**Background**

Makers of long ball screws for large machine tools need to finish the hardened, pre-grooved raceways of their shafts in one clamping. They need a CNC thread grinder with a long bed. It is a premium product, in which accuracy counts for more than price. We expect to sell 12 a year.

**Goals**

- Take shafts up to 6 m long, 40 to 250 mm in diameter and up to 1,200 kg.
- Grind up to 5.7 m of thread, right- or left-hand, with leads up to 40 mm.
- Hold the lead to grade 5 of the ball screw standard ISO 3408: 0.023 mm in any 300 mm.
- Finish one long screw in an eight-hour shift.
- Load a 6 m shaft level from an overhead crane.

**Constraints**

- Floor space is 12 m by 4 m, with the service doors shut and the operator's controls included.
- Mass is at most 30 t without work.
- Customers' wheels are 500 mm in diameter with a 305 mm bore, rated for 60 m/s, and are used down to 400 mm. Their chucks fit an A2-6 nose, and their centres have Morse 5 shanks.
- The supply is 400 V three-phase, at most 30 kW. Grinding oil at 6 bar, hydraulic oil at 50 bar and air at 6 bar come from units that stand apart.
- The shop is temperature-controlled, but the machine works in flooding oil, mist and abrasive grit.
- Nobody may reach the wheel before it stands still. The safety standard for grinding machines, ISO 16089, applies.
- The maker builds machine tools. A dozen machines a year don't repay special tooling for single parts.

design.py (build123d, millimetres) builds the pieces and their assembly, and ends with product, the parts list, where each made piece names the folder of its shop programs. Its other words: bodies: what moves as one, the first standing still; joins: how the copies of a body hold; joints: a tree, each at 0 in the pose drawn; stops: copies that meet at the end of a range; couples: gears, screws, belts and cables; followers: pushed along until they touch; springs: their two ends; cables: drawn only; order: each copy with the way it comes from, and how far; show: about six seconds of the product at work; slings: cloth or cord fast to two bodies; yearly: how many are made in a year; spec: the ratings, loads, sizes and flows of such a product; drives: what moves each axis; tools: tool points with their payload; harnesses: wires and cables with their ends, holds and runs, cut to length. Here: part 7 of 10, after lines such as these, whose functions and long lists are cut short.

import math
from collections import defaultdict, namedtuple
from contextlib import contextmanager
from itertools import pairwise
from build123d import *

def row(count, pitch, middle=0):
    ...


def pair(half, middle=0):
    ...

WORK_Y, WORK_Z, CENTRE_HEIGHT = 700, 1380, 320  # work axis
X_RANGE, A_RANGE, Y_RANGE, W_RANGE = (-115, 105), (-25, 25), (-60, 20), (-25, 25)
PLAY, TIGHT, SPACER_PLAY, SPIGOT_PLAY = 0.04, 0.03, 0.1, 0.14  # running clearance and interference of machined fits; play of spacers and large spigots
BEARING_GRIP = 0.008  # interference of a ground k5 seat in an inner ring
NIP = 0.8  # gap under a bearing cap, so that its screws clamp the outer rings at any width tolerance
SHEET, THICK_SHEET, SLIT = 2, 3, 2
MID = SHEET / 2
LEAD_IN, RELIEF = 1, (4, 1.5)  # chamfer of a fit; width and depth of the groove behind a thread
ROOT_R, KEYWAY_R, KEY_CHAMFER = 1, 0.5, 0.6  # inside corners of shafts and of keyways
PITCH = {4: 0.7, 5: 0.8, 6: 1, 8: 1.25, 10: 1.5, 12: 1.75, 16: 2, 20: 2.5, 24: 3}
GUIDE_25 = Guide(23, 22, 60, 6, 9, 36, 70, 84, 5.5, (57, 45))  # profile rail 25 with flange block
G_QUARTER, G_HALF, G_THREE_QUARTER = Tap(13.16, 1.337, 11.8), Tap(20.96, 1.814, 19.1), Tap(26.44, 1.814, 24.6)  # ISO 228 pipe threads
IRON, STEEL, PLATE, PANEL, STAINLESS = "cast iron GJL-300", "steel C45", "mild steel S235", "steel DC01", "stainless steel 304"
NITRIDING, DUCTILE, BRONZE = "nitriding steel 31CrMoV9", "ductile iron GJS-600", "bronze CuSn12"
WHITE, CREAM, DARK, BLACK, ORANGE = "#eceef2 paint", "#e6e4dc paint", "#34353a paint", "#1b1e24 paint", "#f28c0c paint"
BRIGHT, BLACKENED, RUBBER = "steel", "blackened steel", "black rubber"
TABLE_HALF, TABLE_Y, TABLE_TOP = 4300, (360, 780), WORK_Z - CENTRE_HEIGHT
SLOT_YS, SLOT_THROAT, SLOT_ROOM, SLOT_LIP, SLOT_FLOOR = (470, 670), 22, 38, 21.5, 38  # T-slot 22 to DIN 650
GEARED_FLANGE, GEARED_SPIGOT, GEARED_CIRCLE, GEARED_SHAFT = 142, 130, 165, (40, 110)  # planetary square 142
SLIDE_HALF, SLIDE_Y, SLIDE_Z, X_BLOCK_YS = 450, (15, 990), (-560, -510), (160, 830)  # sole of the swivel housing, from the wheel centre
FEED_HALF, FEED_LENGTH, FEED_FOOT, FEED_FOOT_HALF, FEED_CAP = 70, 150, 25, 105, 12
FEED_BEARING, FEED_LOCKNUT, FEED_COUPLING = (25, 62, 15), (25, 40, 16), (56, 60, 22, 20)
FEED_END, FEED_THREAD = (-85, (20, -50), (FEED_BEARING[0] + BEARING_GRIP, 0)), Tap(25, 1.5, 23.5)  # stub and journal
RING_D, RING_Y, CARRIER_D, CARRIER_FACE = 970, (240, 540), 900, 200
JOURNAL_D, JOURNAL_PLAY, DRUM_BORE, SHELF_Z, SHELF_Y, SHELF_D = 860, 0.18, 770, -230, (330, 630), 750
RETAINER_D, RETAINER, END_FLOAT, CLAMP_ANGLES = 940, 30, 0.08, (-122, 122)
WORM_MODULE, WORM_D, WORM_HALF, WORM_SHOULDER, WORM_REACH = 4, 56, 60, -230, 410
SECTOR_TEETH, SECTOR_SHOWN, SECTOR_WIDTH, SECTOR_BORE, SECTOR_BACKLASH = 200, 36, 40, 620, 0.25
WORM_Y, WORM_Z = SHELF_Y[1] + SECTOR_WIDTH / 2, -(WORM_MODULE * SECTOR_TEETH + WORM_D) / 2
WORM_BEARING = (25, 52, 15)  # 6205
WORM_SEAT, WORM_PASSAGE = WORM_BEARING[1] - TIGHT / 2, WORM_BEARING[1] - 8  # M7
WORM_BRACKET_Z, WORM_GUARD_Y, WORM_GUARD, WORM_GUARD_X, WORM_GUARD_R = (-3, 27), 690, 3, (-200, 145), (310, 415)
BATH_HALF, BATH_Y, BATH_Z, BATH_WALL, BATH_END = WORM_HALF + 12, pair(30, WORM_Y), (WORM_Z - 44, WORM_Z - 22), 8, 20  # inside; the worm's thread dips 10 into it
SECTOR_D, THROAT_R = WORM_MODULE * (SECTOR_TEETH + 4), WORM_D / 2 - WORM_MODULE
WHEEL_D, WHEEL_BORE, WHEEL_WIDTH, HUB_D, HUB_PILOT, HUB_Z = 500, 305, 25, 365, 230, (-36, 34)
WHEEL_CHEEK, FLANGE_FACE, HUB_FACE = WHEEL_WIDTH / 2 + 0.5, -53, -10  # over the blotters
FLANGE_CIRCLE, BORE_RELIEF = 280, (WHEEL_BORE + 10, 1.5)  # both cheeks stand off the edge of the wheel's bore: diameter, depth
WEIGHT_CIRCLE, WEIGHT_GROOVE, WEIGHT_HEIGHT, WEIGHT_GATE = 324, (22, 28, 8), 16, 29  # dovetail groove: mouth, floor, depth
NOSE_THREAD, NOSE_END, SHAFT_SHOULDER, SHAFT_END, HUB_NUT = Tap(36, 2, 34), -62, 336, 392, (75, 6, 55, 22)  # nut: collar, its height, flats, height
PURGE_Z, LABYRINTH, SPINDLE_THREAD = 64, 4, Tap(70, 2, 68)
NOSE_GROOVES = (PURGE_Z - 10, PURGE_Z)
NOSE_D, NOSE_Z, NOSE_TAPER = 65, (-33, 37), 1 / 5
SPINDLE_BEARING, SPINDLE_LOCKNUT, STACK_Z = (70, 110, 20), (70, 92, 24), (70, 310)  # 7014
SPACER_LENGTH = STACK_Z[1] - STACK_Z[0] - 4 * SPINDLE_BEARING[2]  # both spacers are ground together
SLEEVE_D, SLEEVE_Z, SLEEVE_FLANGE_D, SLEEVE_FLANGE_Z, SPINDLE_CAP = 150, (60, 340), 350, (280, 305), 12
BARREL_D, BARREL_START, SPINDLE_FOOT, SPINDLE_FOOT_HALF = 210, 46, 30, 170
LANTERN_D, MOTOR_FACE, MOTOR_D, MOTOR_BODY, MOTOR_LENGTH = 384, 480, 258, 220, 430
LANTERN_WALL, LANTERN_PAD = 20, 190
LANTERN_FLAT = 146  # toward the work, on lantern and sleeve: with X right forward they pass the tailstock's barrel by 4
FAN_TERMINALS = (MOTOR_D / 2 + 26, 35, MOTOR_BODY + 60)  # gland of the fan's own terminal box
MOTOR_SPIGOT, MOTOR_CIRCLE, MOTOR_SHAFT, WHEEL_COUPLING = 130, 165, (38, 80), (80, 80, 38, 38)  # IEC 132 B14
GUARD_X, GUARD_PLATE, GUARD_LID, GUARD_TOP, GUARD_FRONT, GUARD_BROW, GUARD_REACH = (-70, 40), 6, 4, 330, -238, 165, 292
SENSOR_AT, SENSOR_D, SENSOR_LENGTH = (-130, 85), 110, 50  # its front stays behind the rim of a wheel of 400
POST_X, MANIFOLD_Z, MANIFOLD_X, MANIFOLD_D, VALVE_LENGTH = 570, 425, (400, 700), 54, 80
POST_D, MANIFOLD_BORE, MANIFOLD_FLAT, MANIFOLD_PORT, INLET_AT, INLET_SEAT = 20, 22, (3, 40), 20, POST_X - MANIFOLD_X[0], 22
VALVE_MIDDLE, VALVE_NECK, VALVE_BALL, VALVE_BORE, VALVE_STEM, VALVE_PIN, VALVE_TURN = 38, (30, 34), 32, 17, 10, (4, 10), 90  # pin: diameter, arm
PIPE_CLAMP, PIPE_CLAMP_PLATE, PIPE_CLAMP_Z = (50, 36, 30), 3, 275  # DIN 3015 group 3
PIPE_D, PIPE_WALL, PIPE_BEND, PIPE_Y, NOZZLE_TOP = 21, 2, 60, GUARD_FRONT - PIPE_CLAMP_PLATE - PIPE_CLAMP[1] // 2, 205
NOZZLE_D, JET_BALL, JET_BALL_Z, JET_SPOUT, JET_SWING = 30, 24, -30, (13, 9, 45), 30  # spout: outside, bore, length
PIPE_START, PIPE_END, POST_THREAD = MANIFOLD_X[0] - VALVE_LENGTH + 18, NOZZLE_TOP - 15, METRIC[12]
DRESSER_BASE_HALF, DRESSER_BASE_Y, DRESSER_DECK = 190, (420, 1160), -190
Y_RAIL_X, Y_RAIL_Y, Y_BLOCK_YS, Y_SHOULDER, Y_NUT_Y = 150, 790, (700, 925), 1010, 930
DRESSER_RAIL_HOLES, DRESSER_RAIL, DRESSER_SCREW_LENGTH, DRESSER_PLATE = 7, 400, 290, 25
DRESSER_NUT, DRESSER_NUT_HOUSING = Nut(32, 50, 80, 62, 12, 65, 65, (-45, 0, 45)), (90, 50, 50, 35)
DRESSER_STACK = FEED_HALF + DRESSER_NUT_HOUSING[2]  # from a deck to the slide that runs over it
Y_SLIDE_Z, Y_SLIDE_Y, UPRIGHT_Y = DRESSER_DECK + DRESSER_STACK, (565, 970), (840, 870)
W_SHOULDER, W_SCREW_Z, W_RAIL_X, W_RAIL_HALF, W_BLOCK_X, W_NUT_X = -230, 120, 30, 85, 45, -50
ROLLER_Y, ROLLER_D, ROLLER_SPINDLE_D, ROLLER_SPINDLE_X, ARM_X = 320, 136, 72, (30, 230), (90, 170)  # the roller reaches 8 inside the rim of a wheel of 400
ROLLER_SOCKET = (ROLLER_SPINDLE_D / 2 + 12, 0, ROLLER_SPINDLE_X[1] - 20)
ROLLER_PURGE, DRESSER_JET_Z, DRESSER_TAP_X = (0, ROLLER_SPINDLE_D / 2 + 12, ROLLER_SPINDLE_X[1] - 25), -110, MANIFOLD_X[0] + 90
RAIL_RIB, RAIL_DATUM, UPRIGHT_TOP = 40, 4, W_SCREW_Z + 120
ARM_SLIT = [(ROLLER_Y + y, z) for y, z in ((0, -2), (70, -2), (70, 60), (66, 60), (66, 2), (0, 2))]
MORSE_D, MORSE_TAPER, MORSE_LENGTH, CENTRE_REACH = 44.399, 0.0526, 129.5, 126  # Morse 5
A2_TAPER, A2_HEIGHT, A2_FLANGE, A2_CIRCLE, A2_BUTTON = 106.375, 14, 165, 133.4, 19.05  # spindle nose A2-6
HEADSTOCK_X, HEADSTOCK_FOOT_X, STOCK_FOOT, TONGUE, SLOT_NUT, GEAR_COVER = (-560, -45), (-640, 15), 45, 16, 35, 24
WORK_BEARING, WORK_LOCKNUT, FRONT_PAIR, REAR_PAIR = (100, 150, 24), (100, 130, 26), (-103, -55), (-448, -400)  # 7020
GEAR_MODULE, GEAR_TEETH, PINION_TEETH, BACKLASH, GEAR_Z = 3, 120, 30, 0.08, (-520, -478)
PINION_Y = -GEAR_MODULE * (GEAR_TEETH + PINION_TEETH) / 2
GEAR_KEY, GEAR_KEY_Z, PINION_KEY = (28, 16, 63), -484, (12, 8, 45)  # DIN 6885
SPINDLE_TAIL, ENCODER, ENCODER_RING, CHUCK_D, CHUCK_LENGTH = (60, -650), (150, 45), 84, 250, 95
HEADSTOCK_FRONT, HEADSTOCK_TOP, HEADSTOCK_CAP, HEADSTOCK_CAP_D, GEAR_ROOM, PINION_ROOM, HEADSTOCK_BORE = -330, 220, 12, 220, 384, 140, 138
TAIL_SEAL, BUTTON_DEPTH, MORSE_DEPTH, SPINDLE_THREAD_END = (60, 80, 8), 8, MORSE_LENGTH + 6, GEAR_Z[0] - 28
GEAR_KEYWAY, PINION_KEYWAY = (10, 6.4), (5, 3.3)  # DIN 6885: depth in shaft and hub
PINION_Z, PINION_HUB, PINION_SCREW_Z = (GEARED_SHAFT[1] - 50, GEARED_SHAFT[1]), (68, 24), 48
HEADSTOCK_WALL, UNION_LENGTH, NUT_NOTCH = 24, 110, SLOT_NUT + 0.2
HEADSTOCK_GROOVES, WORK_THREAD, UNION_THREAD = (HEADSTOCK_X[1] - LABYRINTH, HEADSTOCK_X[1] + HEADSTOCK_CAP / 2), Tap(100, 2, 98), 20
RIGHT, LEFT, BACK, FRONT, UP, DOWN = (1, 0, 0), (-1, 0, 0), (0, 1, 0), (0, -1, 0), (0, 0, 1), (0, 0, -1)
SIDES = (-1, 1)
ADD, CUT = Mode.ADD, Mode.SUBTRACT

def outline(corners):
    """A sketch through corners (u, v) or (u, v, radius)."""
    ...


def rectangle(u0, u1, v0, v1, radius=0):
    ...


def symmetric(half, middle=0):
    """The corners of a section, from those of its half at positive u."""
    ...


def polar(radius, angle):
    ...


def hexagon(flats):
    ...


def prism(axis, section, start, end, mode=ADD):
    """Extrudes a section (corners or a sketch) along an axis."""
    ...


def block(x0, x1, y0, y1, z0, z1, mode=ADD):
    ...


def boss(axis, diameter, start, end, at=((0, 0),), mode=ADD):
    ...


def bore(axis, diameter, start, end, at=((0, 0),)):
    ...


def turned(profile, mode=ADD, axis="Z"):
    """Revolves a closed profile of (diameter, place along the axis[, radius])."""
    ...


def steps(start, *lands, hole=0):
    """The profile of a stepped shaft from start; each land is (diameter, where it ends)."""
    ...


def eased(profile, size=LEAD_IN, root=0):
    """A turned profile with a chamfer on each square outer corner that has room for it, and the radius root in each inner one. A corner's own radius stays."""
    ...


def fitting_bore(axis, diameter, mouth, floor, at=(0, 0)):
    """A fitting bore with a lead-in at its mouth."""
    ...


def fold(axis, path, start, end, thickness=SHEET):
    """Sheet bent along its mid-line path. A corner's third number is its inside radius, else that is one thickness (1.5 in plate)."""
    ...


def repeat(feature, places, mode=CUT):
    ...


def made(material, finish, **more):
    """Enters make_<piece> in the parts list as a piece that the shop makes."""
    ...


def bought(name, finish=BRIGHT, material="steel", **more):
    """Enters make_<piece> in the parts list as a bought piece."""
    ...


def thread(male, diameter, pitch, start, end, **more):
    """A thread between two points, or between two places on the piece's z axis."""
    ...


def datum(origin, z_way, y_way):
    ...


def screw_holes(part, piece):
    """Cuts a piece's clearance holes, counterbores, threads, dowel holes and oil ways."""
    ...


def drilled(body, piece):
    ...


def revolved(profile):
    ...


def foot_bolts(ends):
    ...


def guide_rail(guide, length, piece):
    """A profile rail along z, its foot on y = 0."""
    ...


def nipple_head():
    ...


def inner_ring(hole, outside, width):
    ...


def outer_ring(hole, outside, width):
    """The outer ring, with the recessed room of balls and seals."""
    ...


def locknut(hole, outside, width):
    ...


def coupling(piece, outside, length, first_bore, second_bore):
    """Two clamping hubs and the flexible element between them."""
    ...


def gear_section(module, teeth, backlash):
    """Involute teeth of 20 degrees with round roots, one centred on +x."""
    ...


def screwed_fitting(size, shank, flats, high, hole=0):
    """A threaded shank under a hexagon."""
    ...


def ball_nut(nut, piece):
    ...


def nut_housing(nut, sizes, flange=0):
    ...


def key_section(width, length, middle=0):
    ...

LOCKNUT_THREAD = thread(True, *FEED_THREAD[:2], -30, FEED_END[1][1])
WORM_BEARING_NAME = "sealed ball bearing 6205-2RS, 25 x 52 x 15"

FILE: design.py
@made(PANEL, CREAM)
def make_worm_guard():
    """Stands behind the worm and the whole swing of the sector"""
    (inner, outer), (left, right), middle, foot = WORM_GUARD_R, WORM_GUARD_X, WORM_GUARD_Y + WORM_GUARD / 2, SLIDE_Z[1] + WORM_GUARD / 2
    faces = pair(WORM_GUARD / 2, middle)
    with BuildPart() as part:
        boss("Y", 2 * outer, *faces)
        prism("Y", [(0, 0), *(polar(2 * outer, angle) for angle in row(3, 60, 270))], *faces, Mode.INTERSECT)
        fold("X", [(middle, -inner), (middle, foot), (WORM_GUARD_Y + 45, foot)], left, right, WORM_GUARD)
        bore("Y", 2 * inner, *faces)
        screw_holes(part, "Worm guard")
    return part.part


def bath_hollow():
    return rectangle(*pair(BATH_HALF), *BATH_Y, 11)


@made(STEEL, BLACKENED)
def make_worm_bath():
    """Its metered oil line keeps it full to the brim"""
    with BuildPart() as part:
        block(*pair(BATH_HALF + BATH_END), BATH_Y[0] - BATH_WALL, BATH_Y[1] + BATH_WALL, SLIDE_Z[1], BATH_Z[1])
        prism("Z", bath_hollow(), *BATH_Z, CUT)
        screw_holes(part, "Worm bath")
    return part.part


def sector_blank(tip):
    with BuildSketch() as sketch:
        Circle(tip / 2)
        Circle(SECTOR_BORE / 2, mode=CUT)
        add(outline([(0, 0), *(polar(tip, angle) for angle in pair(180 * SECTOR_SHOWN / SECTOR_TEETH))]), mode=Mode.INTERSECT)
    return sketch.sketch


def throated_blank():
    """The sector's rim is hollowed to lie round the worm."""
    with BuildPart() as part:
        prism("Z", sector_blank(SECTOR_D), 0, SECTOR_WIDTH)
        with Locations(Pos(0, 0, SECTOR_WIDTH / 2) * Rot(0, 0, 180)):
            Torus(-WORM_Z, THROAT_R, mode=CUT)
    return part.part


def tooth_gap(off_middle):
    """What the worm's thread sweeps out of the wheel in one plane across its axis; there the thread is a rack that rolls on the pitch circle."""
    radius, flank, lead = WORM_D / 2, math.tan(math.radians(20)), WORM_MODULE / 2  # lead a radian
    wheel, crest = -WORM_Z - radius, math.sqrt((radius + 1.25 * WORM_MODULE) ** 2 - off_middle ** 2)

    def contact(side, high):
        reach = math.hypot(high, off_middle)
        along = side * (math.pi * WORM_MODULE / 4 + SECTOR_BACKLASH / 2 - (reach - radius) * flank) + lead * math.atan2(off_middle, high)
        slope = -side * flank * high / reach - lead * off_middle / reach ** 2
        touch = (radius - high) / slope
        spot = Vector(-WORM_Z - high, touch).rotate(Axis.Z, math.degrees((along - touch) / wheel))
        return spot.X, spot.Y, SECTOR_WIDTH / 2 + off_middle

    mouth = -WORM_Z - SECTOR_D / 2 - 0.5
    left, right = ([contact(side, high) for high in (mouth, (mouth + crest) / 2, crest)] for side in SIDES)
    return Face(Wire([Edge.make_three_point_arc(*left), Edge.make_line(left[-1], right[-1]), Edge.make_three_point_arc(*right[::-1]), Edge.make_line(right[0], left[0])]))


@made(BRONZE, "bronze")
def make_worm_sector():
    """Part of a right-handed, throated worm wheel, whose flanks meet the worm along lines across their whole width"""
    with BuildPart() as gap:
        loft([tooth_gap(z) for z in row(7, (SECTOR_WIDTH + 2) / 6)])
    with BuildPart() as part:
        add(throated_blank())
        repeat(gap.part, [Rot(0, 0, angle) for angle in row(SECTOR_SHOWN, 360 / SECTOR_TEETH)])
        screw_holes(part, "Worm sector")
    return part.part


def worm_blank():
    start, stub, journal = FEED_END
    middle, run_out = -WORM_SHOULDER, -2 * FEED_BEARING[2] - 1
    return revolved(eased(steps(start, stub, (FEED_THREAD.d, run_out), (FEED_THREAD.d - 2 * RELIEF[1], run_out + RELIEF[0]), journal, (40, middle - WORM_HALF), (WORM_D + 2 * WORM_MODULE, middle + WORM_HALF),
                                (40, WORM_REACH - 20), (32, WORM_REACH), (WORM_BEARING[0] + BEARING_GRIP, WORM_REACH + 16)), root=ROOT_R))


@made(NITRIDING, BRIGHT)
def make_worm():
    """One start, right-handed, lead angle 4.1 degrees: it locks itself"""
    lead, middle, flank = math.pi * WORM_MODULE, -WORM_SHOULDER, math.tan(math.radians(20))
    tip, root = WORM_D + 2 * WORM_MODULE, WORM_D - 2.5 * WORM_MODULE
    corners = [(d / 2, side * (lead / 4 + (d - WORM_D) / 2 * flank)) for d, side in ((root, -1), (tip + 1, -1), (tip + 1, 1), (root, 1))]
    with BuildPart() as groove:
        with BuildLine():
            path = Helix(lead, lead, WORM_D / 2)
        sweep(Plane.XZ * outline(corners), path, is_frenet=True)
    with BuildPart() as part:
        add(worm_blank())
        for turn in range(-6, 6):
            add(Pos(0, 0, middle + turn * lead) * Rot(0, 0, 90) * groove.part, mode=CUT, clean=False)
    return part.part


def worm_bracket_section():
    return symmetric([(75, -FEED_HALF), (75, FEED_FOOT - FEED_HALF, 3), (40, FEED_FOOT - FEED_HALF, 9), (40, 38, 25)])


@made(STEEL, BLACKENED)
def make_worm_bracket():
    with BuildPart() as part:
        prism("Z", worm_bracket_section(), *WORM_BRACKET_Z)
        fitting_bore("Z", WORM_SEAT, WORM_BRACKET_Z[0], WORM_BEARING[2])
        bore("Z", WORM_PASSAGE, *WORM_BRACKET_Z)
        screw_holes(part, "Worm bracket")
    return part.part


@bought(WORM_BEARING_NAME, grams=40)
def make_worm_inner_ring():
    return inner_ring(*WORM_BEARING)


@bought(WORM_BEARING_NAME, grams=90)
def make_worm_outer_ring():
    return outer_ring(*WORM_BEARING)


# ---- Dresser
DRESSER_BALL_SCREW = "ground ball screw 32 x 5, class 1, with preloaded nut"
ROLLER_SPINDLE = "dressing motor spindle 72 x 200, 400 V 0.75 kW, 6000 r/min, air purged"


def dresser_base_body():
    with BuildPart() as part:
        prism("Z", rectangle(-DRESSER_BASE_HALF, DRESSER_BASE_HALF, *DRESSER_BASE_Y, 20), SHELF_Z, DRESSER_DECK)
        front, rear = pair(DRESSER_RAIL / 2, Y_RAIL_Y)
        for x in pair(Y_RAIL_X):
            prism("X", [(front - 140, DRESSER_DECK), (rear + 140, DRESSER_DECK), (rear, Y_SLIDE_Z - GUIDE_25.top), (front, Y_SLIDE_Z - GUIDE_25.top)], *pair(RAIL_RIB / 2, x))
        block(Y_RAIL_X + GUIDE_25.width / 2, Y_RAIL_X + RAIL_RIB / 2, front, rear, DRESSER_DECK, Y_SLIDE_Z - GUIDE_25.top + RAIL_DATUM)  # the right rail lies against it
        for side, y in zip(SIDES, (Y_NUT_Y - DRESSER_NUT_HOUSING[1] + Y_RANGE[0], Y_NUT_Y + Y_RANGE[1])):
            block(35, 65, y, y + side * 25, DRESSER_DECK, DRESSER_DECK + 45)  # stops the nut housing
    return part.part


@made(IRON, CREAM)
def make_dresser_base():
    return drilled(dresser_base_body(), "Dresser base")


def dresser_slide_body():
    """An angle plate: it roofs the front of the Y rails and screw over its whole travel, and carries the W rails on its face."""
    face, back = UPRIGHT_Y
    top, motor_end, half = UPRIGHT_TOP, W_SHOULDER - FEED_LENGTH, DRESSER_BASE_HALF + 5
    (left, right), low = pair(DRESSER_RAIL / 2, W_RAIL_X), W_SCREW_Z - W_RAIL_HALF
    with BuildPart() as part:
        block(-half, half, *Y_SLIDE_Y, Y_SLIDE_Z, Y_SLIDE_Z + DRESSER_PLATE)
        prism("Y", [(-half, Y_SLIDE_Z), (half, Y_SLIDE_Z), (right, 0), (right, top), (motor_end, top, 10), (motor_end, 0, 10)], face, back)
        for x in pair(80):
            prism("X", [(back, Y_SLIDE_Z), (Y_SLIDE_Y[1], Y_SLIDE_Z), (Y_SLIDE_Y[1], Y_SLIDE_Z + DRESSER_PLATE), (back, top - 30)], *pair(9, x))  # gussets
        for z in pair(W_RAIL_HALF, W_SCREW_Z):
            block(left, right, face - DRESSER_STACK + GUIDE_25.top, face, *pair(RAIL_RIB / 2, z))
        block(left, right, face - DRESSER_STACK + GUIDE_25.top - RAIL_DATUM, face, low - RAIL_RIB / 2, low - GUIDE_25.width / 2)  # the lower rail lies on it
        for side, x in zip(SIDES, (W_NUT_X + W_RANGE[0], W_NUT_X + DRESSER_NUT_HOUSING[1] + W_RANGE[1])):
            block(x, x + side * 25, face - 45, face, W_SCREW_Z + 35, W_SCREW_Z + W_RAIL_HALF)  # stops the nut housing
    return part.part


@made(IRON, CREAM)
def make_dresser_slide():
    return drilled(dresser_slide_body(), "Dresser slide")


@made(PANEL, CREAM)
def make_dresser_cover():
    """Keeps oil and grit off the W rails and screw."""
    back, front, top = UPRIGHT_Y[1] + MID, UPRIGHT_Y[0] - DRESSER_STACK - DRESSER_PLATE - 10, UPRIGHT_TOP + 14
    with BuildPart() as part:
        fold("X", [(back, UPRIGHT_TOP - 24), (back, top), (front, top), (front, top - 26)], *pair(DRESSER_RAIL / 2, W_RAIL_X))
        screw_holes(part, "Dresser cover")
    return part.part


def dresser_arm_body():
    back = UPRIGHT_Y[0] - DRESSER_STACK
    low, high = pair(125, W_SCREW_Z)
    with BuildPart() as part:
        block(-90, ARM_X[1], back - DRESSER_PLATE, back, low, high)
        prism("X", [(ROLLER_Y - 52, -52, 40), (ROLLER_Y + 80, -52), (back - 100, low), (back, low), (back, high - 60), (ROLLER_Y + 80, 52), (ROLLER_Y - 52, 52, 40)], *ARM_X)
        prism("X", [(ROLLER_Y + 150, -10, 12), (back - 60, 25, 12), (back - 60, 130, 12), (ROLLER_Y + 150, 52, 12)], *ARM_X, CUT)
        bore("X", ROLLER_SPINDLE_D, *ARM_X, [(ROLLER_Y, 0)])
    return part.part


@made(DUCTILE, CREAM)
def make_dresser_arm():
    with BuildPart() as part:
        add(dresser_arm_body())
        prism("X", ARM_SLIT, *ARM_X, CUT)
        screw_holes(part, "Dresser arm")
    return part.part


@bought("roller guide rail 25 x 400", grams=1250)
def make_dresser_rail():
    return guide_rail(GUIDE_25, DRESSER_RAIL, "Dresser rail")


@bought(DRESSER_BALL_SCREW, grams=2000, threads=[LOCKNUT_THREAD])
def make_dresser_screw():
    return revolved(steps(*FEED_END, (DRESSER_NUT.screw, DRESSER_SCREW_LENGTH)))


@bought(DRESSER_BALL_SCREW, grams=700)
def make_dresser_nut():
    with BuildPart() as part:
        add(ball_nut(DRESSER_NUT, "Dresser nut"))
        repeat(nipple_head(), [Rot(0, 0, 22.5) * datum((DRESSER_NUT.flange / 2, 0, -DRESSER_NUT.thick / 2), RIGHT, UP)], ADD)  # grease nipple
    return part.part


@made(STEEL, BLACKENED)
def make_dresser_nut_housing():
    return drilled(nut_housing(DRESSER_NUT, DRESSER_NUT_HOUSING), "Dresser nut housing")


@bought(ROLLER_SPINDLE, grams=4200)
def make_roller_spindle_case():
    start, end = ROLLER_SPINDLE_X
    with BuildPart() as part:
        boss("Z", ROLLER_SPINDLE_D, start, end)
        boss("X", 21, 0, ROLLER_SOCKET[0], [ROLLER_SOCKET[1:]])  # power socket
        boss("Y", 10, 0, ROLLER_PURGE[1], [ROLLER_PURGE[::2]])  # push-in port for the seal air
        bore("Y", 2.5, 0, ROLLER_PURGE[1], [ROLLER_PURGE[::2]])
        turned(steps(start, (32 + 2 * PLAY, start + 15 - PLAY), (40 + 2 * PLAY, end - 40 + PLAY)), CUT)
    return part.part


@bought(ROLLER_SPINDLE, grams=1300, threads=[thread(True, 20, 1, -8, -22)])
def make_roller_spindle_shaft():
    return revolved(steps(-22, (20, 8), (32, ROLLER_SPINDLE_X[0] + 15), (40, ROLLER_SPINDLE_X[1] - 40)))


@bought("diamond form roller 136 x 16, bore 20, R1", grams=980)
def make_diamond_roller():
    return revolved([(20, -8), (64, -8), (ROLLER_D, -1), (ROLLER_D, 1), (64, 8), (20, 8)])


@bought("precision locknut M20 x 1", BLACKENED, grams=55, threads=[thread(False, 20, 1, 0, 12)])
def make_roller_nut():
    return locknut(20, 34, 12)


# ---- Wheel spindle
SPINDLE_BEARING_NAME = "spindle bearing 7014 C P4, 70 x 110 x 20, sealed"
WHEEL_MOTOR = "inverter motor IEC 132 B14, 400 V 7.5 kW, 3000 r/min, with thermistor and forced fan 400 V 60 W"


def nose_diameter(z):
    return NOSE_D - (NOSE_Z[1] - z) * NOSE_TAPER


def spindle_housing_body():
    ends = (BARREL_START, SLEEVE_FLANGE_Z[0])
    sole = CARRIER_FACE - SPINDLE_FOOT
    with BuildPart() as part:
        boss("X", BARREL_D, *ends)
        prism("X", [(y, z, *r) for z, y, *r in symmetric([(95, 0), (95, sole, 12), (SPINDLE_FOOT_HALF, sole, 5), (SPINDLE_FOOT_HALF, CARRIER_FACE)])], *ends)
        prism("X", rectangle(110, sole, -45, 45, 15), *ends, CUT)  # cored web
        bore("X", SLEEVE_D, *ends)
    return part.part


@made(IRON, CREAM)
def make_spindle_housing():
    return drilled(spindle_housing_body(), "Spindle housing")


def lantern_flat():
    block(-LANTERN_D, -LANTERN_FLAT, *pair(LANTERN_D), SLEEVE_Z[0], MOTOR_FACE, CUT)


def spindle_sleeve_blank():
    return revolved(eased(steps(SLEEVE_Z[0], (SLEEVE_D - PLAY, SLEEVE_FLANGE_Z[0]), (SLEEVE_FLANGE_D - SPIGOT_PLAY, SLEEVE_FLANGE_Z[1]), (SLEEVE_D, SLEEVE_Z[1] - NIP), hole=SPINDLE_BEARING[1])))


@made("alloy steel 42CrMo4", BLACKENED)
def make_spindle_sleeve():
    with BuildPart() as part:
        add(spindle_sleeve_blank())
        lantern_flat()
        screw_holes(part, "Spindle sleeve")
    return part.part


@made(NITRIDING, BRIGHT, threads=[thread(True, *NOSE_THREAD[:2], NOSE_END, NOSE_Z[0] - RELIEF[0], left=True)])
def make_wheel_shaft():
    """Left-hand nose thread, taper 1:5, collar, bearing seat with its locknut thread, and coupling stub"""
    (small, large), (width, depth) = NOSE_Z, RELIEF
    seat, run_out = SPINDLE_BEARING[0], STACK_Z[1] + 1
    nose = steps(NOSE_END, (NOSE_THREAD.d, small - width), (NOSE_THREAD.d - 2 * depth, small))[:-1] + [(nose_diameter(small), small, 0)]
    shank = steps(large, (NOSE_D, 42), (82, STACK_Z[0]), (seat + BEARING_GRIP, run_out - width), (seat - 2 * depth, run_out), (seat, SHAFT_SHOULDER), (MOTOR_SHAFT[0], SHAFT_END))[1:]
    return revolved(eased(nose + shank, root=ROOT_R))


@bought(SPINDLE_BEARING_NAME, grams=220)
def make_spindle_inner_ring():
    return inner_ring(*SPINDLE_BEARING)


@bought(SPINDLE_BEARING_NAME, grams=380)
def make_spindle_outer_ring():
    return outer_ring(*SPINDLE_BEARING)


@made(STEEL, BRIGHT)
def make_inner_spacer():
    return revolved(eased(steps(0, (82, SPACER_LENGTH), hole=SPINDLE_BEARING[0] + SPACER_PLAY), 0.5))


@made(STEEL, BRIGHT)
def make_outer_spacer():
    return revolved(eased(steps(0, (SPINDLE_BEARING[1] - SPACER_PLAY, SPACER_LENGTH), hole=98), 0.5))


@bought("precision locknut M70 x 2", BLACKENED, grams=500, threads=[thread(False, 70, 2, 0, SPINDLE_LOCKNUT[2])])
def make_spindle_locknut():
    return locknut(*SPINDLE_LOCKNUT)


@made(STEEL, BLACKENED)
def make_nose_cap():
    """Air from the inner groove of its labyrinth blows outward along the shaft"""
    start, end, hole = SLEEVE_Z[0] - SPINDLE_CAP, STACK_Z[0], 82.5
    with BuildPart() as part:
        turned(eased(steps(start, (SLEEVE_D - 2, SLEEVE_Z[0]), (SPINDLE_BEARING[1] - PLAY, end), hole=hole)[:-1] + [(98, end), (98, end - 1.5), (hole, end - 1.5)]))
        for z in NOSE_GROOVES:
            bore("Z", hole + 2 * LABYRINTH, *pair(LABYRINTH / 2, z))
        screw_holes(part, "Nose cap")
    return part.part


@made(STEEL, BLACKENED)
def make_tail_cap():
    """Lies dry inside the motor's lantern"""
    start, face, hole = STACK_Z[1], SLEEVE_Z[1], MOTOR_SHAFT[0] + 0.5
    with BuildPart() as part:
        turned(eased([(hole, face), (98, face), (98, start)] + steps(start, (SPINDLE_BEARING[1] - PLAY, face), (SLEEVE_D - 2, face + SPINDLE_CAP), hole=hole)[1:]))
        bore("Z", hole + 2 * LABYRINTH, *pair(LABYRINTH / 2, face + SPINDLE_CAP / 2))
        screw_holes(part, "Tail cap")
    return part.part


@bought("clamping jaw coupling 38, 80 x 80, bores 38", "aluminium", grams=1100)
def make_wheel_coupling():
    return coupling("Wheel coupling", *WHEEL_COUPLING)


def motor_lantern_body():
    face, floor = SLEEVE_FLANGE_Z[1], MOTOR_FACE - LANTERN_WALL
    with BuildPart() as part:
        turned([(SLEEVE_FLANGE_D, face - LANTERN_WALL), (LANTERN_D, face - LANTERN_WALL), (LANTERN_D, face + 35, 4), (290, face + 35, 10), (MOTOR_D, MOTOR_FACE), (MOTOR_SPIGOT, MOTOR_FACE),
                (MOTOR_SPIGOT, floor), (LANTERN_PAD, floor), (LANTERN_PAD, floor + 3), (230, floor + 3, 8), (265, face), (SLEEVE_FLANGE_D, face)])
        bore("Y", 80, -LANTERN_D / 2, 0, [(-30, 396)])  # reaches the coupling from below
        lantern_flat()
    return part.part


@made(IRON, CREAM)
def make_motor_lantern():
    return drilled(motor_lantern_body(), "Motor lantern")


@bought(WHEEL_MOTOR, "#2870c8 paint", grams=38000, threads=[thread(False, 12, 1.75, (0, MOTOR_D / 2 + 15, POST_X - MOTOR_FACE), (0, MOTOR_D / 2 - 10, POST_X - MOTOR_FACE))])
def make_wheel_motor_case():
    eye = [(0, POST_X - MOTOR_FACE)]
    with BuildPart() as part:
        turned([(0, -3.5), (MOTOR_SPIGOT - PLAY, -3.5), (MOTOR_SPIGOT - PLAY, 0), (MOTOR_D, 0, 10), (MOTOR_D, MOTOR_BODY), (0, MOTOR_BODY)])
        boss("Y", 36, 0, MOTOR_D / 2 + 15, eye)
        bore("Y", 12, MOTOR_D / 2 - 10, MOTOR_D, eye)
        prism("X", rectangle(-60, 60, 60, 180, 10), 0, MOTOR_D / 2 + 60)  # terminal box
        turned(steps(-4, (MOTOR_SHAFT[0] + 2 * PLAY, 20 - PLAY), (90 + 2 * PLAY, MOTOR_BODY - 20 + PLAY)), CUT)
        screw_holes(part, "Wheel motor case")
    return part.part


@bought(WHEEL_MOTOR, BLACK, grams=4000)
def make_wheel_motor_cowl():
    with BuildPart() as part:
        turned([(0, MOTOR_BODY), (MOTOR_D + 8, MOTOR_BODY), (MOTOR_D + 8, MOTOR_LENGTH - 40, 20), (MOTOR_D - 60, MOTOR_LENGTH), (0, MOTOR_LENGTH)])
        prism("X", rectangle(*pair(FAN_TERMINALS[1]), *pair(FAN_TERMINALS[1], FAN_TERMINALS[2]), 6), 0, FAN_TERMINALS[0] + 20)
        with BuildSketch(Plane.XY.offset(MOTOR_LENGTH)), PolarLocations(62, 24):
            Rectangle(56, 6)  # the fan's inlet
        extrude(amount=-15, mode=CUT)
    return part.part


@bought(WHEEL_MOTOR, grams=12000)
def make_wheel_motor_shaft():
    return revolved(steps(-MOTOR_SHAFT[1], (MOTOR_SHAFT[0], 20), (90, MOTOR_BODY - 20)))


@made(STEEL, BLACKENED)
def make_wheel_hub():
    """Seats the wheel's 305 bore, and is drawn on to the 1:5 taper"""
    (left, right), seat, (land, relief) = HUB_Z, WHEEL_BORE - 0.1, BORE_RELIEF
    with BuildPart() as part:
        turned(eased([(nose_diameter(left), left), (100, left), (100, -12, 4), (200, -12, 4), (200, -28), (HUB_PILOT - SPIGOT_PLAY, -28), (HUB_PILOT - SPIGOT_PLAY, HUB_FACE), (seat, HUB_FACE),
                      (seat, WHEEL_CHEEK + relief), (land - 2 * relief, WHEEL_CHEEK + relief), (land, WHEEL_CHEEK), (HUB_D, WHEEL_CHEEK), (HUB_D, right),
                      (220, right), (208, 28), (110, 28), (110, right), (nose_diameter(right), right)]))
        screw_holes(part, "Wheel hub")
    return part.part


@made(STEEL, BLACKENED)
def make_wheel_flange():
    """Thick enough to stay flat under its screws. The balance weights enter its dovetail groove by a round gate"""
    (mouth, foot, depth), (land, relief) = WEIGHT_GROOVE, BORE_RELIEF
    floor = FLANGE_FACE + depth
    with BuildPart() as part:
        turned(eased([(HUB_PILOT, FLANGE_FACE), (HUB_D, FLANGE_FACE), (HUB_D, -WHEEL_CHEEK), (land, -WHEEL_CHEEK), (land - 2 * relief, -WHEEL_CHEEK - relief), (HUB_PILOT, -WHEEL_CHEEK - relief)]))
        turned(symmetric([(mouth, FLANGE_FACE), (foot, floor - 1), (foot, floor)], WEIGHT_CIRCLE), CUT)
        bore("Z", WEIGHT_GATE, FLANGE_FACE, floor, [(WEIGHT_CIRCLE / 2, 0)])
        screw_holes(part, "Wheel flange")
    return part.part


@made(STEEL, BLACKENED)
def make_balance_weight():
    """Its set screw bears on the floor of the groove, and jams it in the dovetail"""
    mouth, foot, depth = WEIGHT_GROOVE
    widest = foot - (foot - mouth) * 0.5 / (depth - 1) - PLAY
    return drilled(revolved(eased([(0, 0.5), (widest, 0.5, 0), (widest, 1.5), (mouth - PLAY, depth), (mouth - PLAY, WEIGHT_HEIGHT), (0, WEIGHT_HEIGHT)])), "Balance weight")


@bought("ISO4026 M8x16", BLACKENED)
def make_weight_screw():
    return set_screw(8, WEIGHT_HEIGHT)


@bought("vitrified alumina wheel 500 x 25 x 305 with blotters, 60 m/s", "#55545a plastic", "alumina", grams=6200)
def make_grinding_wheel():
    side = [(WHEEL_BORE, WHEEL_CHEEK), (HUB_D + 5, WHEEL_CHEEK), (HUB_D + 5, WHEEL_WIDTH / 2), (WHEEL_D - 60, WHEEL_WIDTH / 2), (WHEEL_D - 24, 6.5), (WHEEL_D, 6.5, 6.3)]
    return revolved(side + [(d, -z, *radius) for d, z, *radius in reversed(side)])


def hub_nut_blank():
    collar, thick, flats, high = HUB_NUT
    return revolved(eased(steps(-high, (round(1.16 * flats), -thick), (collar, 0), hole=NOSE_THREAD.d)))


@made(STEEL, BLACKENED, threads=[thread(False, *NOSE_THREAD[:2], -HUB_NUT[3], 0, left=True)])
def make_hub_nut():
    collar, thick, flats, high = HUB_NUT
    with BuildSketch() as waste:
        Circle(collar / 2)
        add(outline(hexagon(flats)), mode=CUT)
    with BuildPart() as part:
        add(hub_nut_blank())
        prism("Z", waste.sketch, -high, -thick, CUT)
    return part.part


# ---- Wheel guard and coolant
def guard_side():
    """The outline of the guard's back and lid, open toward the work."""
    return [(GUARD_FRONT, 110), (GUARD_FRONT, GUARD_TOP, 15), (GUARD_REACH, GUARD_TOP, 60), (GUARD_REACH, -GUARD_REACH, 60), (-105, -GUARD_REACH), (-175, -120, 20), (-175, 30, 20)]


@made(PLATE, ORANGE)
def make_guard_back():
    with BuildPart() as part:
        prism("X", guard_side(), GUARD_X[1], BARREL_START)
        bore("X", 90, GUARD_X[1], BARREL_START)
        prism("X", rectangle(215, GUARD_REACH + 50, -45, 45, 30), GUARD_X[1], BARREL_START, CUT)  # passes the dresser spindle
        screw_holes(part, "Guard back")
    return part.part


@made(PLATE, ORANGE)
def make_guard_rim():
    inset = GUARD_PLATE / 2
    front, top, reach = GUARD_FRONT + inset, GUARD_TOP - inset, GUARD_REACH - inset
    with BuildPart() as part:
        fold("X", [(front, GUARD_BROW), (front, top), (reach, top, 54), (reach, -reach, 54), (-105, -reach)], *GUARD_X, GUARD_PLATE)
        prism("Y", rectangle(-52, GUARD_X[1] + 20, *pair(ROLLER_D / 2 + 8), 10), reach - 10, reach + 10, CUT)  # passes the roller
        screw_holes(part, "Guard rim")
    return part.part


@made(PLATE, ORANGE)
def make_guard_pillar():
    with BuildPart() as part:
        boss("Z", 20, 0, GUARD_X[1] - GUARD_X[0])
        screw_holes(part, "Guard pillar")
    return part.part


@made(PLATE, ORANGE)
def make_guard_lid():
    with BuildPart() as part:
        prism("X", guard_side(), GUARD_X[0] - GUARD_LID, GUARD_X[0])
        screw_holes(part, "Guard lid")
    return part.part


@made(PANEL, ORANGE)
def make_splash_plate():
    """Closes the carrier's face beside the guard; it comes off for a wheel change."""
    with BuildPart() as part:
        boss("Z", CARRIER_D, 0, SHEET)
        block(GUARD_X[0] - GUARD_LID - 2, CARRIER_D, -CARRIER_D, CARRIER_D, 0, SHEET, CUT)
        block(-CARRIER_D, CARRIER_D, GUARD_TOP + 14, CARRIER_D, 0, SHEET, CUT)
        screw_holes(part, "Splash plate")
    return part.part


START_SENSOR = "acoustic start-point sensor 24 V, IP67"
COOLANT_VALVE = "ball valve G3/4 with crimp socket 21"


@bought(START_SENSOR, WHITE, "aluminium", grams=700)
def make_start_sensor_body():
    with BuildPart() as part:
        boss("Z", SENSOR_D + 20, 0, SENSOR_LENGTH)
        screw_holes(part, "Start sensor body")
    return part.part


@bought(START_SENSOR, "black plastic", "PA6", grams=100)
def make_start_sensor_cap():
    return revolved(steps(SENSOR_LENGTH, (SENSOR_D, SENSOR_LENGTH + 12), (20, SENSOR_LENGTH + 22)))

@made(STAINLESS, "stainless steel")
def make_manifold_post():
    """Stands in the thread of the motor's lifting eye."""
    return revolved(eased(steps(-20, (POST_THREAD.d, -RELIEF[0]), (POST_THREAD.d - 2 * RELIEF[1], 0), (POST_D, MANIFOLD_Z - MANIFOLD_D / 2 + MANIFOLD_FLAT[0] - MOTOR_D / 2 - 15)), root=ROOT_R))


def manifold_blank():
    length = MANIFOLD_X[1] - MANIFOLD_X[0]
    passage = steps(0, (G_THREE_QUARTER.d, MANIFOLD_PORT), (G_THREE_QUARTER.core, MANIFOLD_PORT + 5), (MANIFOLD_BORE, INLET_AT + 12))
    return revolved(eased([(MANIFOLD_D, 0), (MANIFOLD_D, length, 6), (0, length)] + [(d, z, 0) for d, z in passage[:0:-1]]))


@made(STAINLESS, "stainless steel", threads=[thread(False, *G_THREE_QUARTER[:2], 0, MANIFOLD_PORT), thread(False, *G_HALF[:2], *((x, 0, INLET_AT) for x in (INLET_SEAT, INLET_SEAT - 15)))])
def make_coolant_manifold():
    depth, length = MANIFOLD_FLAT
    with BuildPart() as part:
        add(manifold_blank())
        block(-MANIFOLD_D, MANIFOLD_D, -MANIFOLD_D, depth - MANIFOLD_D / 2, *pair(length / 2, INLET_AT), CUT)
        screw_holes(part, "Coolant manifold")
    return part.part


@bought(COOLANT_VALVE, "#1d3f66 plastic", "brass", grams=420, threads=[thread(True, *G_THREE_QUARTER[:2], 0, -14)])
def make_coolant_valve_body():
    (neck, top), (pin, arm), middle = VALVE_NECK, VALVE_PIN, (0, VALVE_MIDDLE)
    with BuildPart() as part:
        turned(steps(-14, (G_THREE_QUARTER.d, 18), (52, 58), (38, VALVE_LENGTH)))
        prism("Z", hexagon(36), 0, 18)
        boss("Y", neck, 0, top, [middle])
        bore("Z", VALVE_BORE, -14, VALVE_LENGTH)
        bore("Z", PIPE_D, VALVE_LENGTH - 18, VALVE_LENGTH)
        with Locations((0, *middle)):
            Sphere(VALVE_BALL / 2 + PLAY, mode=CUT)
        bore("Y", VALVE_STEM + 2 * PLAY, 0, top, [middle])
        with BuildSketch(mode=Mode.PRIVATE) as track:
            SlotArc(CenterArc(middle, arm, 0, VALVE_TURN, mode=Mode.PRIVATE), pin + PLAY)
        prism("Y", track.sketch, top - pin, top, CUT)  # for the stop pin
    return part.part


@bought(COOLANT_VALVE, "#f0481c plastic", "PA6", grams=25)
def make_coolant_valve_handle():
    """Wing, stem and ball, drawn open; a quarter turn shuts it."""
    top, (pin, arm) = VALVE_NECK[1], VALVE_PIN
    with BuildPart() as part:
        with Locations((0, 0, VALVE_MIDDLE)):
            Sphere(VALVE_BALL / 2)
        boss("Y", VALVE_STEM, 0, top + 1, [(0, VALVE_MIDDLE)])
        bore("Z", VALVE_BORE, 0, VALVE_LENGTH)
        boss("Y", 34, top + PLAY, top + 10, [(0, VALVE_MIDDLE)])
        boss("Y", pin, top - pin + 1, top + 1, [(arm, VALVE_MIDDLE)])
        prism("Y", key_section(14, 76, VALVE_MIDDLE), top + 10, top + 26)
        fillet(part.edges().group_by(Axis.Y)[-1], 3)
    return part.part


@made(STAINLESS, "stainless steel")
def make_nozzle_pipe():
    start = (PIPE_START, 0, MANIFOLD_Z)
    with BuildPart() as part:
        with BuildLine():
            FilletPolyline(start, (0, 0, MANIFOLD_Z), (0, PIPE_Y, MANIFOLD_Z), (0, PIPE_Y, PIPE_END), radius=PIPE_BEND)
        with BuildSketch(Plane(start, z_dir=LEFT)):
            Circle(PIPE_D / 2)
            Circle(PIPE_D / 2 - PIPE_WALL, mode=CUT)
        sweep()
    return part.part


@bought("pipe clamp DIN 3015 group 3, 21, aluminium, with weld plate", "aluminium", grams=150)
def make_pipe_clamp():
    length, height, width = PIPE_CLAMP
    with BuildPart() as part:
        prism("Z", rectangle(*pair(length / 2), *pair(height / 2), 3), *pair(width / 2))
        block(*pair(length / 2 + 3), height / 2, height / 2 + PIPE_CLAMP_PLATE, *pair(width / 2))
        bore("Z", PIPE_D, *pair(width / 2))
    return part.part


NOZZLE = "ball-swivel jet nozzle 9 mm with friction seat and crimp socket 21"


@bought(NOZZLE, "brass", "brass", grams=100)
def make_wheel_nozzle():
    swing, skirt = math.radians(JET_SWING), 8
    throat = (JET_SPOUT[0] + PLAY) / math.cos(swing)
    with BuildPart() as part:
        boss("Z", NOZZLE_D, JET_BALL_Z - skirt, 0)
        turned(steps(0, (PIPE_D, PIPE_END - NOZZLE_TOP), (PIPE_D - 2 * PIPE_WALL, JET_BALL_Z)), CUT)
        with Locations((0, 0, JET_BALL_Z)):
            Sphere(JET_BALL / 2 + PLAY, mode=CUT)
        turned([(0, JET_BALL_Z), (throat, JET_BALL_Z), (throat + 2 * skirt * math.tan(swing), JET_BALL_Z - skirt), (0, JET_BALL_Z - skirt)], CUT)
    return part.part


@bought(NOZZLE, "brass", "brass", grams=55)
def make_nozzle_jet():
    outside, hole, length = JET_SPOUT
    tip, top = JET_BALL_Z - length, JET_BALL_Z + JET_BALL / 2
    with BuildPart() as part:
        with Locations((0, 0, JET_BALL_Z)):
            Sphere(JET_BALL / 2)
        boss("Z", outside, tip, JET_BALL_Z)
        turned([(0, tip), (hole, tip), (hole, top - JET_BALL), (PIPE_D - PIPE_WALL, top), (0, top)], CUT)
    return part.part


# ---- Headstock
WORK_BEARING_NAME = "spindle bearing 7020 AC P4, 100 x 150 x 24, sealed"
ANGLE_ENCODER = "hollow-shaft angle encoder 60, absolute, 5 V, 5 arc seconds"
ROTARY_UNION = "rotary union G1/2 for coolant, 10 bar"


def tongue_edges():
    """The front slot guides its tongue, the rear one leaves room."""
    return [pair((SLOT_THROAT - play) / 2, y - WORK_Y) for y, play in zip(SLOT_YS, (PLAY, 1))]


def stock_foot(ends, front, rear=TABLE_Y[1] - WORK_Y - 10):
    """A foot on the table; notches in its tongues take the T-nuts along."""
    block(*ends, front, rear, -CENTRE_HEIGHT, STOCK_FOOT - CENTRE_HEIGHT)
    for edges in tongue_edges():
        if edges[1] < rear:
            block(*ends, *edges, -CENTRE_HEIGHT - TONGUE, -CENTRE_HEIGHT)
    for x in foot_bolts(ends):
        block(*pair(NUT_NOTCH / 2, x), front, rear, -CENTRE_HEIGHT - TONGUE, -CENTRE_HEIGHT, CUT)


def morse_socket(mouth, inward):
    """The profile of a Morse 5 socket, from its mouth to its floor."""
    return [(MORSE_D, mouth, 0), (MORSE_D - MORSE_TAPER * MORSE_DEPTH, mouth + inward * MORSE_DEPTH, 0)]


def headstock_section(inset, floor):
    front, top = HEADSTOCK_FRONT + inset, HEADSTOCK_TOP - inset
    return [(front, floor), (70 - inset, floor), (70 - inset, inset / 2 - 290), (top, inset / 2 - 170), (top, top, 45 - inset), (front, top, 45 - inset)]


@bought("T-slot nut DIN 508 M20 x 22", BLACKENED, grams=150)
def make_slot_nut():
    with BuildPart() as part:
        prism("X", symmetric([(SLOT_NUT / 2, -14), (SLOT_NUT / 2, 0), (10.85, 0), (10.85, 14)]), *pair(SLOT_NUT / 2))
        bore("Z", 20, -14, 14)
    return part.part


def headstock_body():
    (rear, front), wall, floor, roof = HEADSTOCK_X, HEADSTOCK_FRONT + HEADSTOCK_WALL, 30 - CENTRE_HEIGHT, HEADSTOCK_TOP - HEADSTOCK_WALL
    with BuildPart() as part:
        prism("X", headstock_section(0, -CENTRE_HEIGHT), rear, front)
        stock_foot(HEADSTOCK_FOOT_X, HEADSTOCK_FRONT)
        prism("X", headstock_section(HEADSTOCK_WALL, floor), REAR_PAIR[1] + 15, FRONT_PAIR[0] - 15, CUT)  # cored room
        for corners in ([(wall, floor), (20, floor), (20, -218), (-90, -218), (-200, -95), (wall, -95)], [(wall, 95), (-200, 95), (-100, roof), (wall, roof)]):
            prism("X", [(*corner, 20) for corner in corners], rear + 30, REAR_PAIR[1] + 15, CUT)  # cored under and over the pinion
        prism("Z", rectangle(REAR_PAIR[1] + 50, FRONT_PAIR[0] - 50, -190, 10, 30), -CENTRE_HEIGHT, -200, CUT)
        bore("X", GEAR_ROOM, rear, REAR_PAIR[0])
        bore("X", PINION_ROOM, rear, REAR_PAIR[0], [(PINION_Y, 0)])
        bore("X", HEADSTOCK_BORE, rear, front)
        bore("X", WORK_BEARING[1], FRONT_PAIR[0], front)
        bore("X", WORK_BEARING[1], rear, REAR_PAIR[1] + END_FLOAT)  # the rear pair floats
    return part.part


@made(IRON, CREAM)
def make_headstock():
    return drilled(headstock_body(), "Headstock")


def gear_cover_section():
    return [(HEADSTOCK_FRONT, -234, 5), (140, -234)] + headstock_section(0, 0)[3:]


@made(PLATE, CREAM)
def make_gear_cover():
    """Closes the oil bath; its face and the servo's flange take a liquid gasket, which is not drawn"""
    outer, inner = HEADSTOCK_X[0] - GEAR_COVER, HEADSTOCK_X[0]
    with BuildPart() as part:
        prism("X", gear_cover_section(), outer, inner)
        bore("X", SPINDLE_TAIL[0] + 1, outer, inner)
        fitting_bore("X", TAIL_SEAL[1], outer, outer + TAIL_SEAL[2])
        fitting_bore("X", GEARED_SPIGOT, outer, inner, (PINION_Y, 0))
        screw_holes(part, "Gear cover")
    return part.part


def lip_seal(hole, outside, width):
    return revolved([(outside, 0), (outside, width - 0.5), (outside - 1, width), (outside - 3, width), (outside - 3, 2), (hole + 4, 2), (hole + 4, width - 1), (hole, width - 2), (hole + 1, 0)])


@bought("shaft seal DIN 3760 A 60 x 80 x 8", RUBBER, "rubber NBR", grams=28)
def make_tail_seal():
    return lip_seal(*TAIL_SEAL)


@bought("magnetic drain plug G1/4 with sealing ring", "zinc steel", grams=25, threads=[thread(True, *G_QUARTER[:2], 0, -12)])
def make_drain_plug():
    return screwed_fitting(G_QUARTER, 12, 19, 7)


@bought("oil sight glass G1/2", "brass", "brass", grams=40, threads=[thread(True, *G_HALF[:2], 0, -12)])
def make_sight_glass():
    return screwed_fitting(G_HALF, 12, 24, 8)


@bought("filler plug G1/2 with breather", "black plastic", "PA6", grams=12, threads=[thread(True, *G_HALF[:2], 0, -12)])
def make_breather():
    return screwed_fitting(G_HALF, 12, 24, 20)


def work_spindle_blank():
    """Coolant goes from the rotary union through its bore to the centre, and on through hollow work; solid work shuts it off."""
    (tail_d, tail), seat, run_out = SPINDLE_TAIL, WORK_BEARING[0], GEAR_Z[0] - 1
    outside = steps(tail, (tail_d, SPINDLE_THREAD_END), (seat, run_out), (seat - 2 * RELIEF[1], run_out + RELIEF[0]), (seat + BEARING_GRIP, FRONT_PAIR[1]), (120, -30), (A2_FLANGE, 0))[1:-1]
    passage = steps(tail, (G_HALF.d, tail + UNION_THREAD), (G_HALF.core, A2_HEIGHT - MORSE_DEPTH))[-2:0:-1]
    return revolved(eased(outside + [(A2_TAPER, 0), (A2_TAPER - A2_HEIGHT / 4, A2_HEIGHT)] + morse_socket(A2_HEIGHT, -1) + [(d, z, 0) for d, z in passage], root=ROOT_R))


@made(NITRIDING, BRIGHT, threads=[thread(False, 12, PITCH[12], *((*polar(A2_CIRCLE / 2, angle), z) for z in (0, -21.5))) for angle in range(120, 450, 30)])
def make_work_spindle():
    with BuildPart() as part:
        add(work_spindle_blank())
        prism("Y", key_section(*GEAR_KEY[::2], GEAR_KEY_Z), WORK_BEARING[0] / 2 - GEAR_KEYWAY[0], WORK_BEARING[0], CUT)
        bore("Z", A2_BUTTON, -BUTTON_DEPTH, 0, [(0, A2_CIRCLE / 2)])
        screw_holes(part, "Work spindle")
    return part.part


@bought("drive button A2-6, 19.05", BLACKENED, grams=18)
def make_drive_button():
    return drilled(revolved(steps(-BUTTON_DEPTH, (A2_BUTTON - PLAY, 6))), "Drive button")


@made(STEEL, BLACKENED)
def make_headstock_cap():
    face, hole = HEADSTOCK_X[1], 120.5
    with BuildPart() as part:
        turned(eased(steps(FRONT_PAIR[1], (WORK_BEARING[1] - PLAY, face + NIP), (HEADSTOCK_CAP_D, face + HEADSTOCK_CAP), hole=hole)))
        for z in HEADSTOCK_GROOVES:
            bore("Z", hole + 2 * LABYRINTH, *pair(LABYRINTH / 2, z))  # the outer groove is purged with air
        screw_holes(part, "Headstock cap")
    return part.part


@made(STEEL, BLACKENED)
def make_bearing_retainer():
    """Its recess leaves the rear pair room to follow the warm spindle."""
    with BuildPart() as part:
        turned(eased(steps(-6, (194, 0), hole=HEADSTOCK_BORE), 0.5))
        bore("Z", WORK_BEARING[1] + 1, -0.2, 0)
        screw_holes(part, "Bearing retainer")
    return part.part


@made(STEEL, BRIGHT)
def make_work_spacer():
    return revolved(eased(steps(0, (116, FRONT_PAIR[0] - REAR_PAIR[1]), hole=WORK_BEARING[0] + SPACER_PLAY), 0.5))


@bought(WORK_BEARING_NAME, grams=480)
def make_work_inner_ring():
    return inner_ring(*WORK_BEARING)


@bought(WORK_BEARING_NAME, grams=770)
def make_work_outer_ring():
    return outer_ring(*WORK_BEARING)


@bought("precision locknut M100 x 2", BLACKENED, grams=1050, threads=[thread(False, 100, 2, 0, WORK_LOCKNUT[2])])
def make_work_locknut():
    return locknut(*WORK_LOCKNUT)


def toothed_rim(teeth, turn=0):
    with BuildSketch() as rim:
        add(Rot(0, 0, turn) * gear_section(GEAR_MODULE, teeth, BACKLASH))
        Circle(GEAR_MODULE * (teeth - 5) / 2, mode=CUT)
    return rim.sketch


def keyway(width, reach, start, end):
    prism("Z", symmetric([(width / 2, 0), (width / 2, reach, KEYWAY_R)]), start, end, CUT)


def work_gear_blank(tip):
    (left, right), end, hole = GEAR_Z, REAR_PAIR[0], WORK_BEARING[0] + PLAY / 2
    return revolved(eased([(hole, left), (tip, left, 0), (tip, right, 0), (310, right), (310, right - 20, 5), (150, right - 20, 5), (150, end - 8), (124, end - 8), (124, end), (hole, end)], root=ROOT_R))


@made(NITRIDING, BRIGHT)
def make_work_gear():
    with BuildPart() as part:
        add(work_gear_blank(GEAR_MODULE * (GEAR_TEETH - 4)))
        prism("Z", toothed_rim(GEAR_TEETH, 180 / GEAR_TEETH), *GEAR_Z)
        keyway(GEAR_KEY[0], WORK_BEARING[0] / 2 + GEAR_KEYWAY[1], GEAR_Z[0], REAR_PAIR[0])
    return part.part


def work_pinion_blank(tip):
    (left, right), (hub, length), hole = PINION_Z, PINION_HUB, GEARED_SHAFT[0]
    return revolved(eased([(hole, left - length), (hub, left - length), (hub, left), (tip, left, 0), (tip, right, 0), (hole, right)], root=ROOT_R))


@made(NITRIDING, BRIGHT)
def make_work_pinion():
    with BuildPart() as part:
        add(work_pinion_blank(GEAR_MODULE * (PINION_TEETH - 4)))
        prism("Z", toothed_rim(PINION_TEETH), *PINION_Z)
        keyway(PINION_KEY[0], GEARED_SHAFT[0] / 2 + PINION_KEYWAY[1], 0, PINION_Z[1])
        screw_holes(part, "Work pinion")
    return part.part


def parallel_key(width, height, length):
    with BuildPart() as part:
        prism("Y", key_section(width, length), 0, height)
        chamfer(part.faces().filter_by(Axis.Y).edges(), KEY_CHAMFER)
    return part.part


@bought("parallel key DIN 6885 A 28 x 16 x 63", grams=200)
def make_gear_key():
    return parallel_key(*GEAR_KEY)


@bought("parallel key DIN 6885 A 12 x 8 x 45", grams=32)
def make_pinion_key():
    return parallel_key(*PINION_KEY)


def set_screw(diameter, length):
    with BuildPart() as part:
        boss("Z", diameter, -length, 0)
        prism("Z", hexagon(diameter / 2), -0.6 * diameter, 0, CUT)
    return part.part


@bought("ISO4026 M8x12", BLACKENED)
def make_pinion_set_screw():
    return set_screw(8, 12)


@bought(ANGLE_ENCODER, "aluminium", "aluminium", grams=1900)
def make_encoder_stator():
    diameter, length = ENCODER
    with BuildPart() as part:
        turned(steps(0, (diameter, 8), (diameter - 28, length), hole=76 + 2 * PLAY))
        screw_holes(part, "Encoder stator")
    return part.part


@bought(ANGLE_ENCODER, grams=700)
def make_encoder_rotor():
    with BuildPart() as part:
        turned(steps(1, (76, ENCODER[1] + 2), (ENCODER_RING, ENCODER[1] + 16), hole=SPINDLE_TAIL[0]))
        block(0, ENCODER_RING, *pair(SLIT / 2), 1, ENCODER[1] + 16, CUT)
        screw_holes(part, "Encoder rotor")
    return part.part
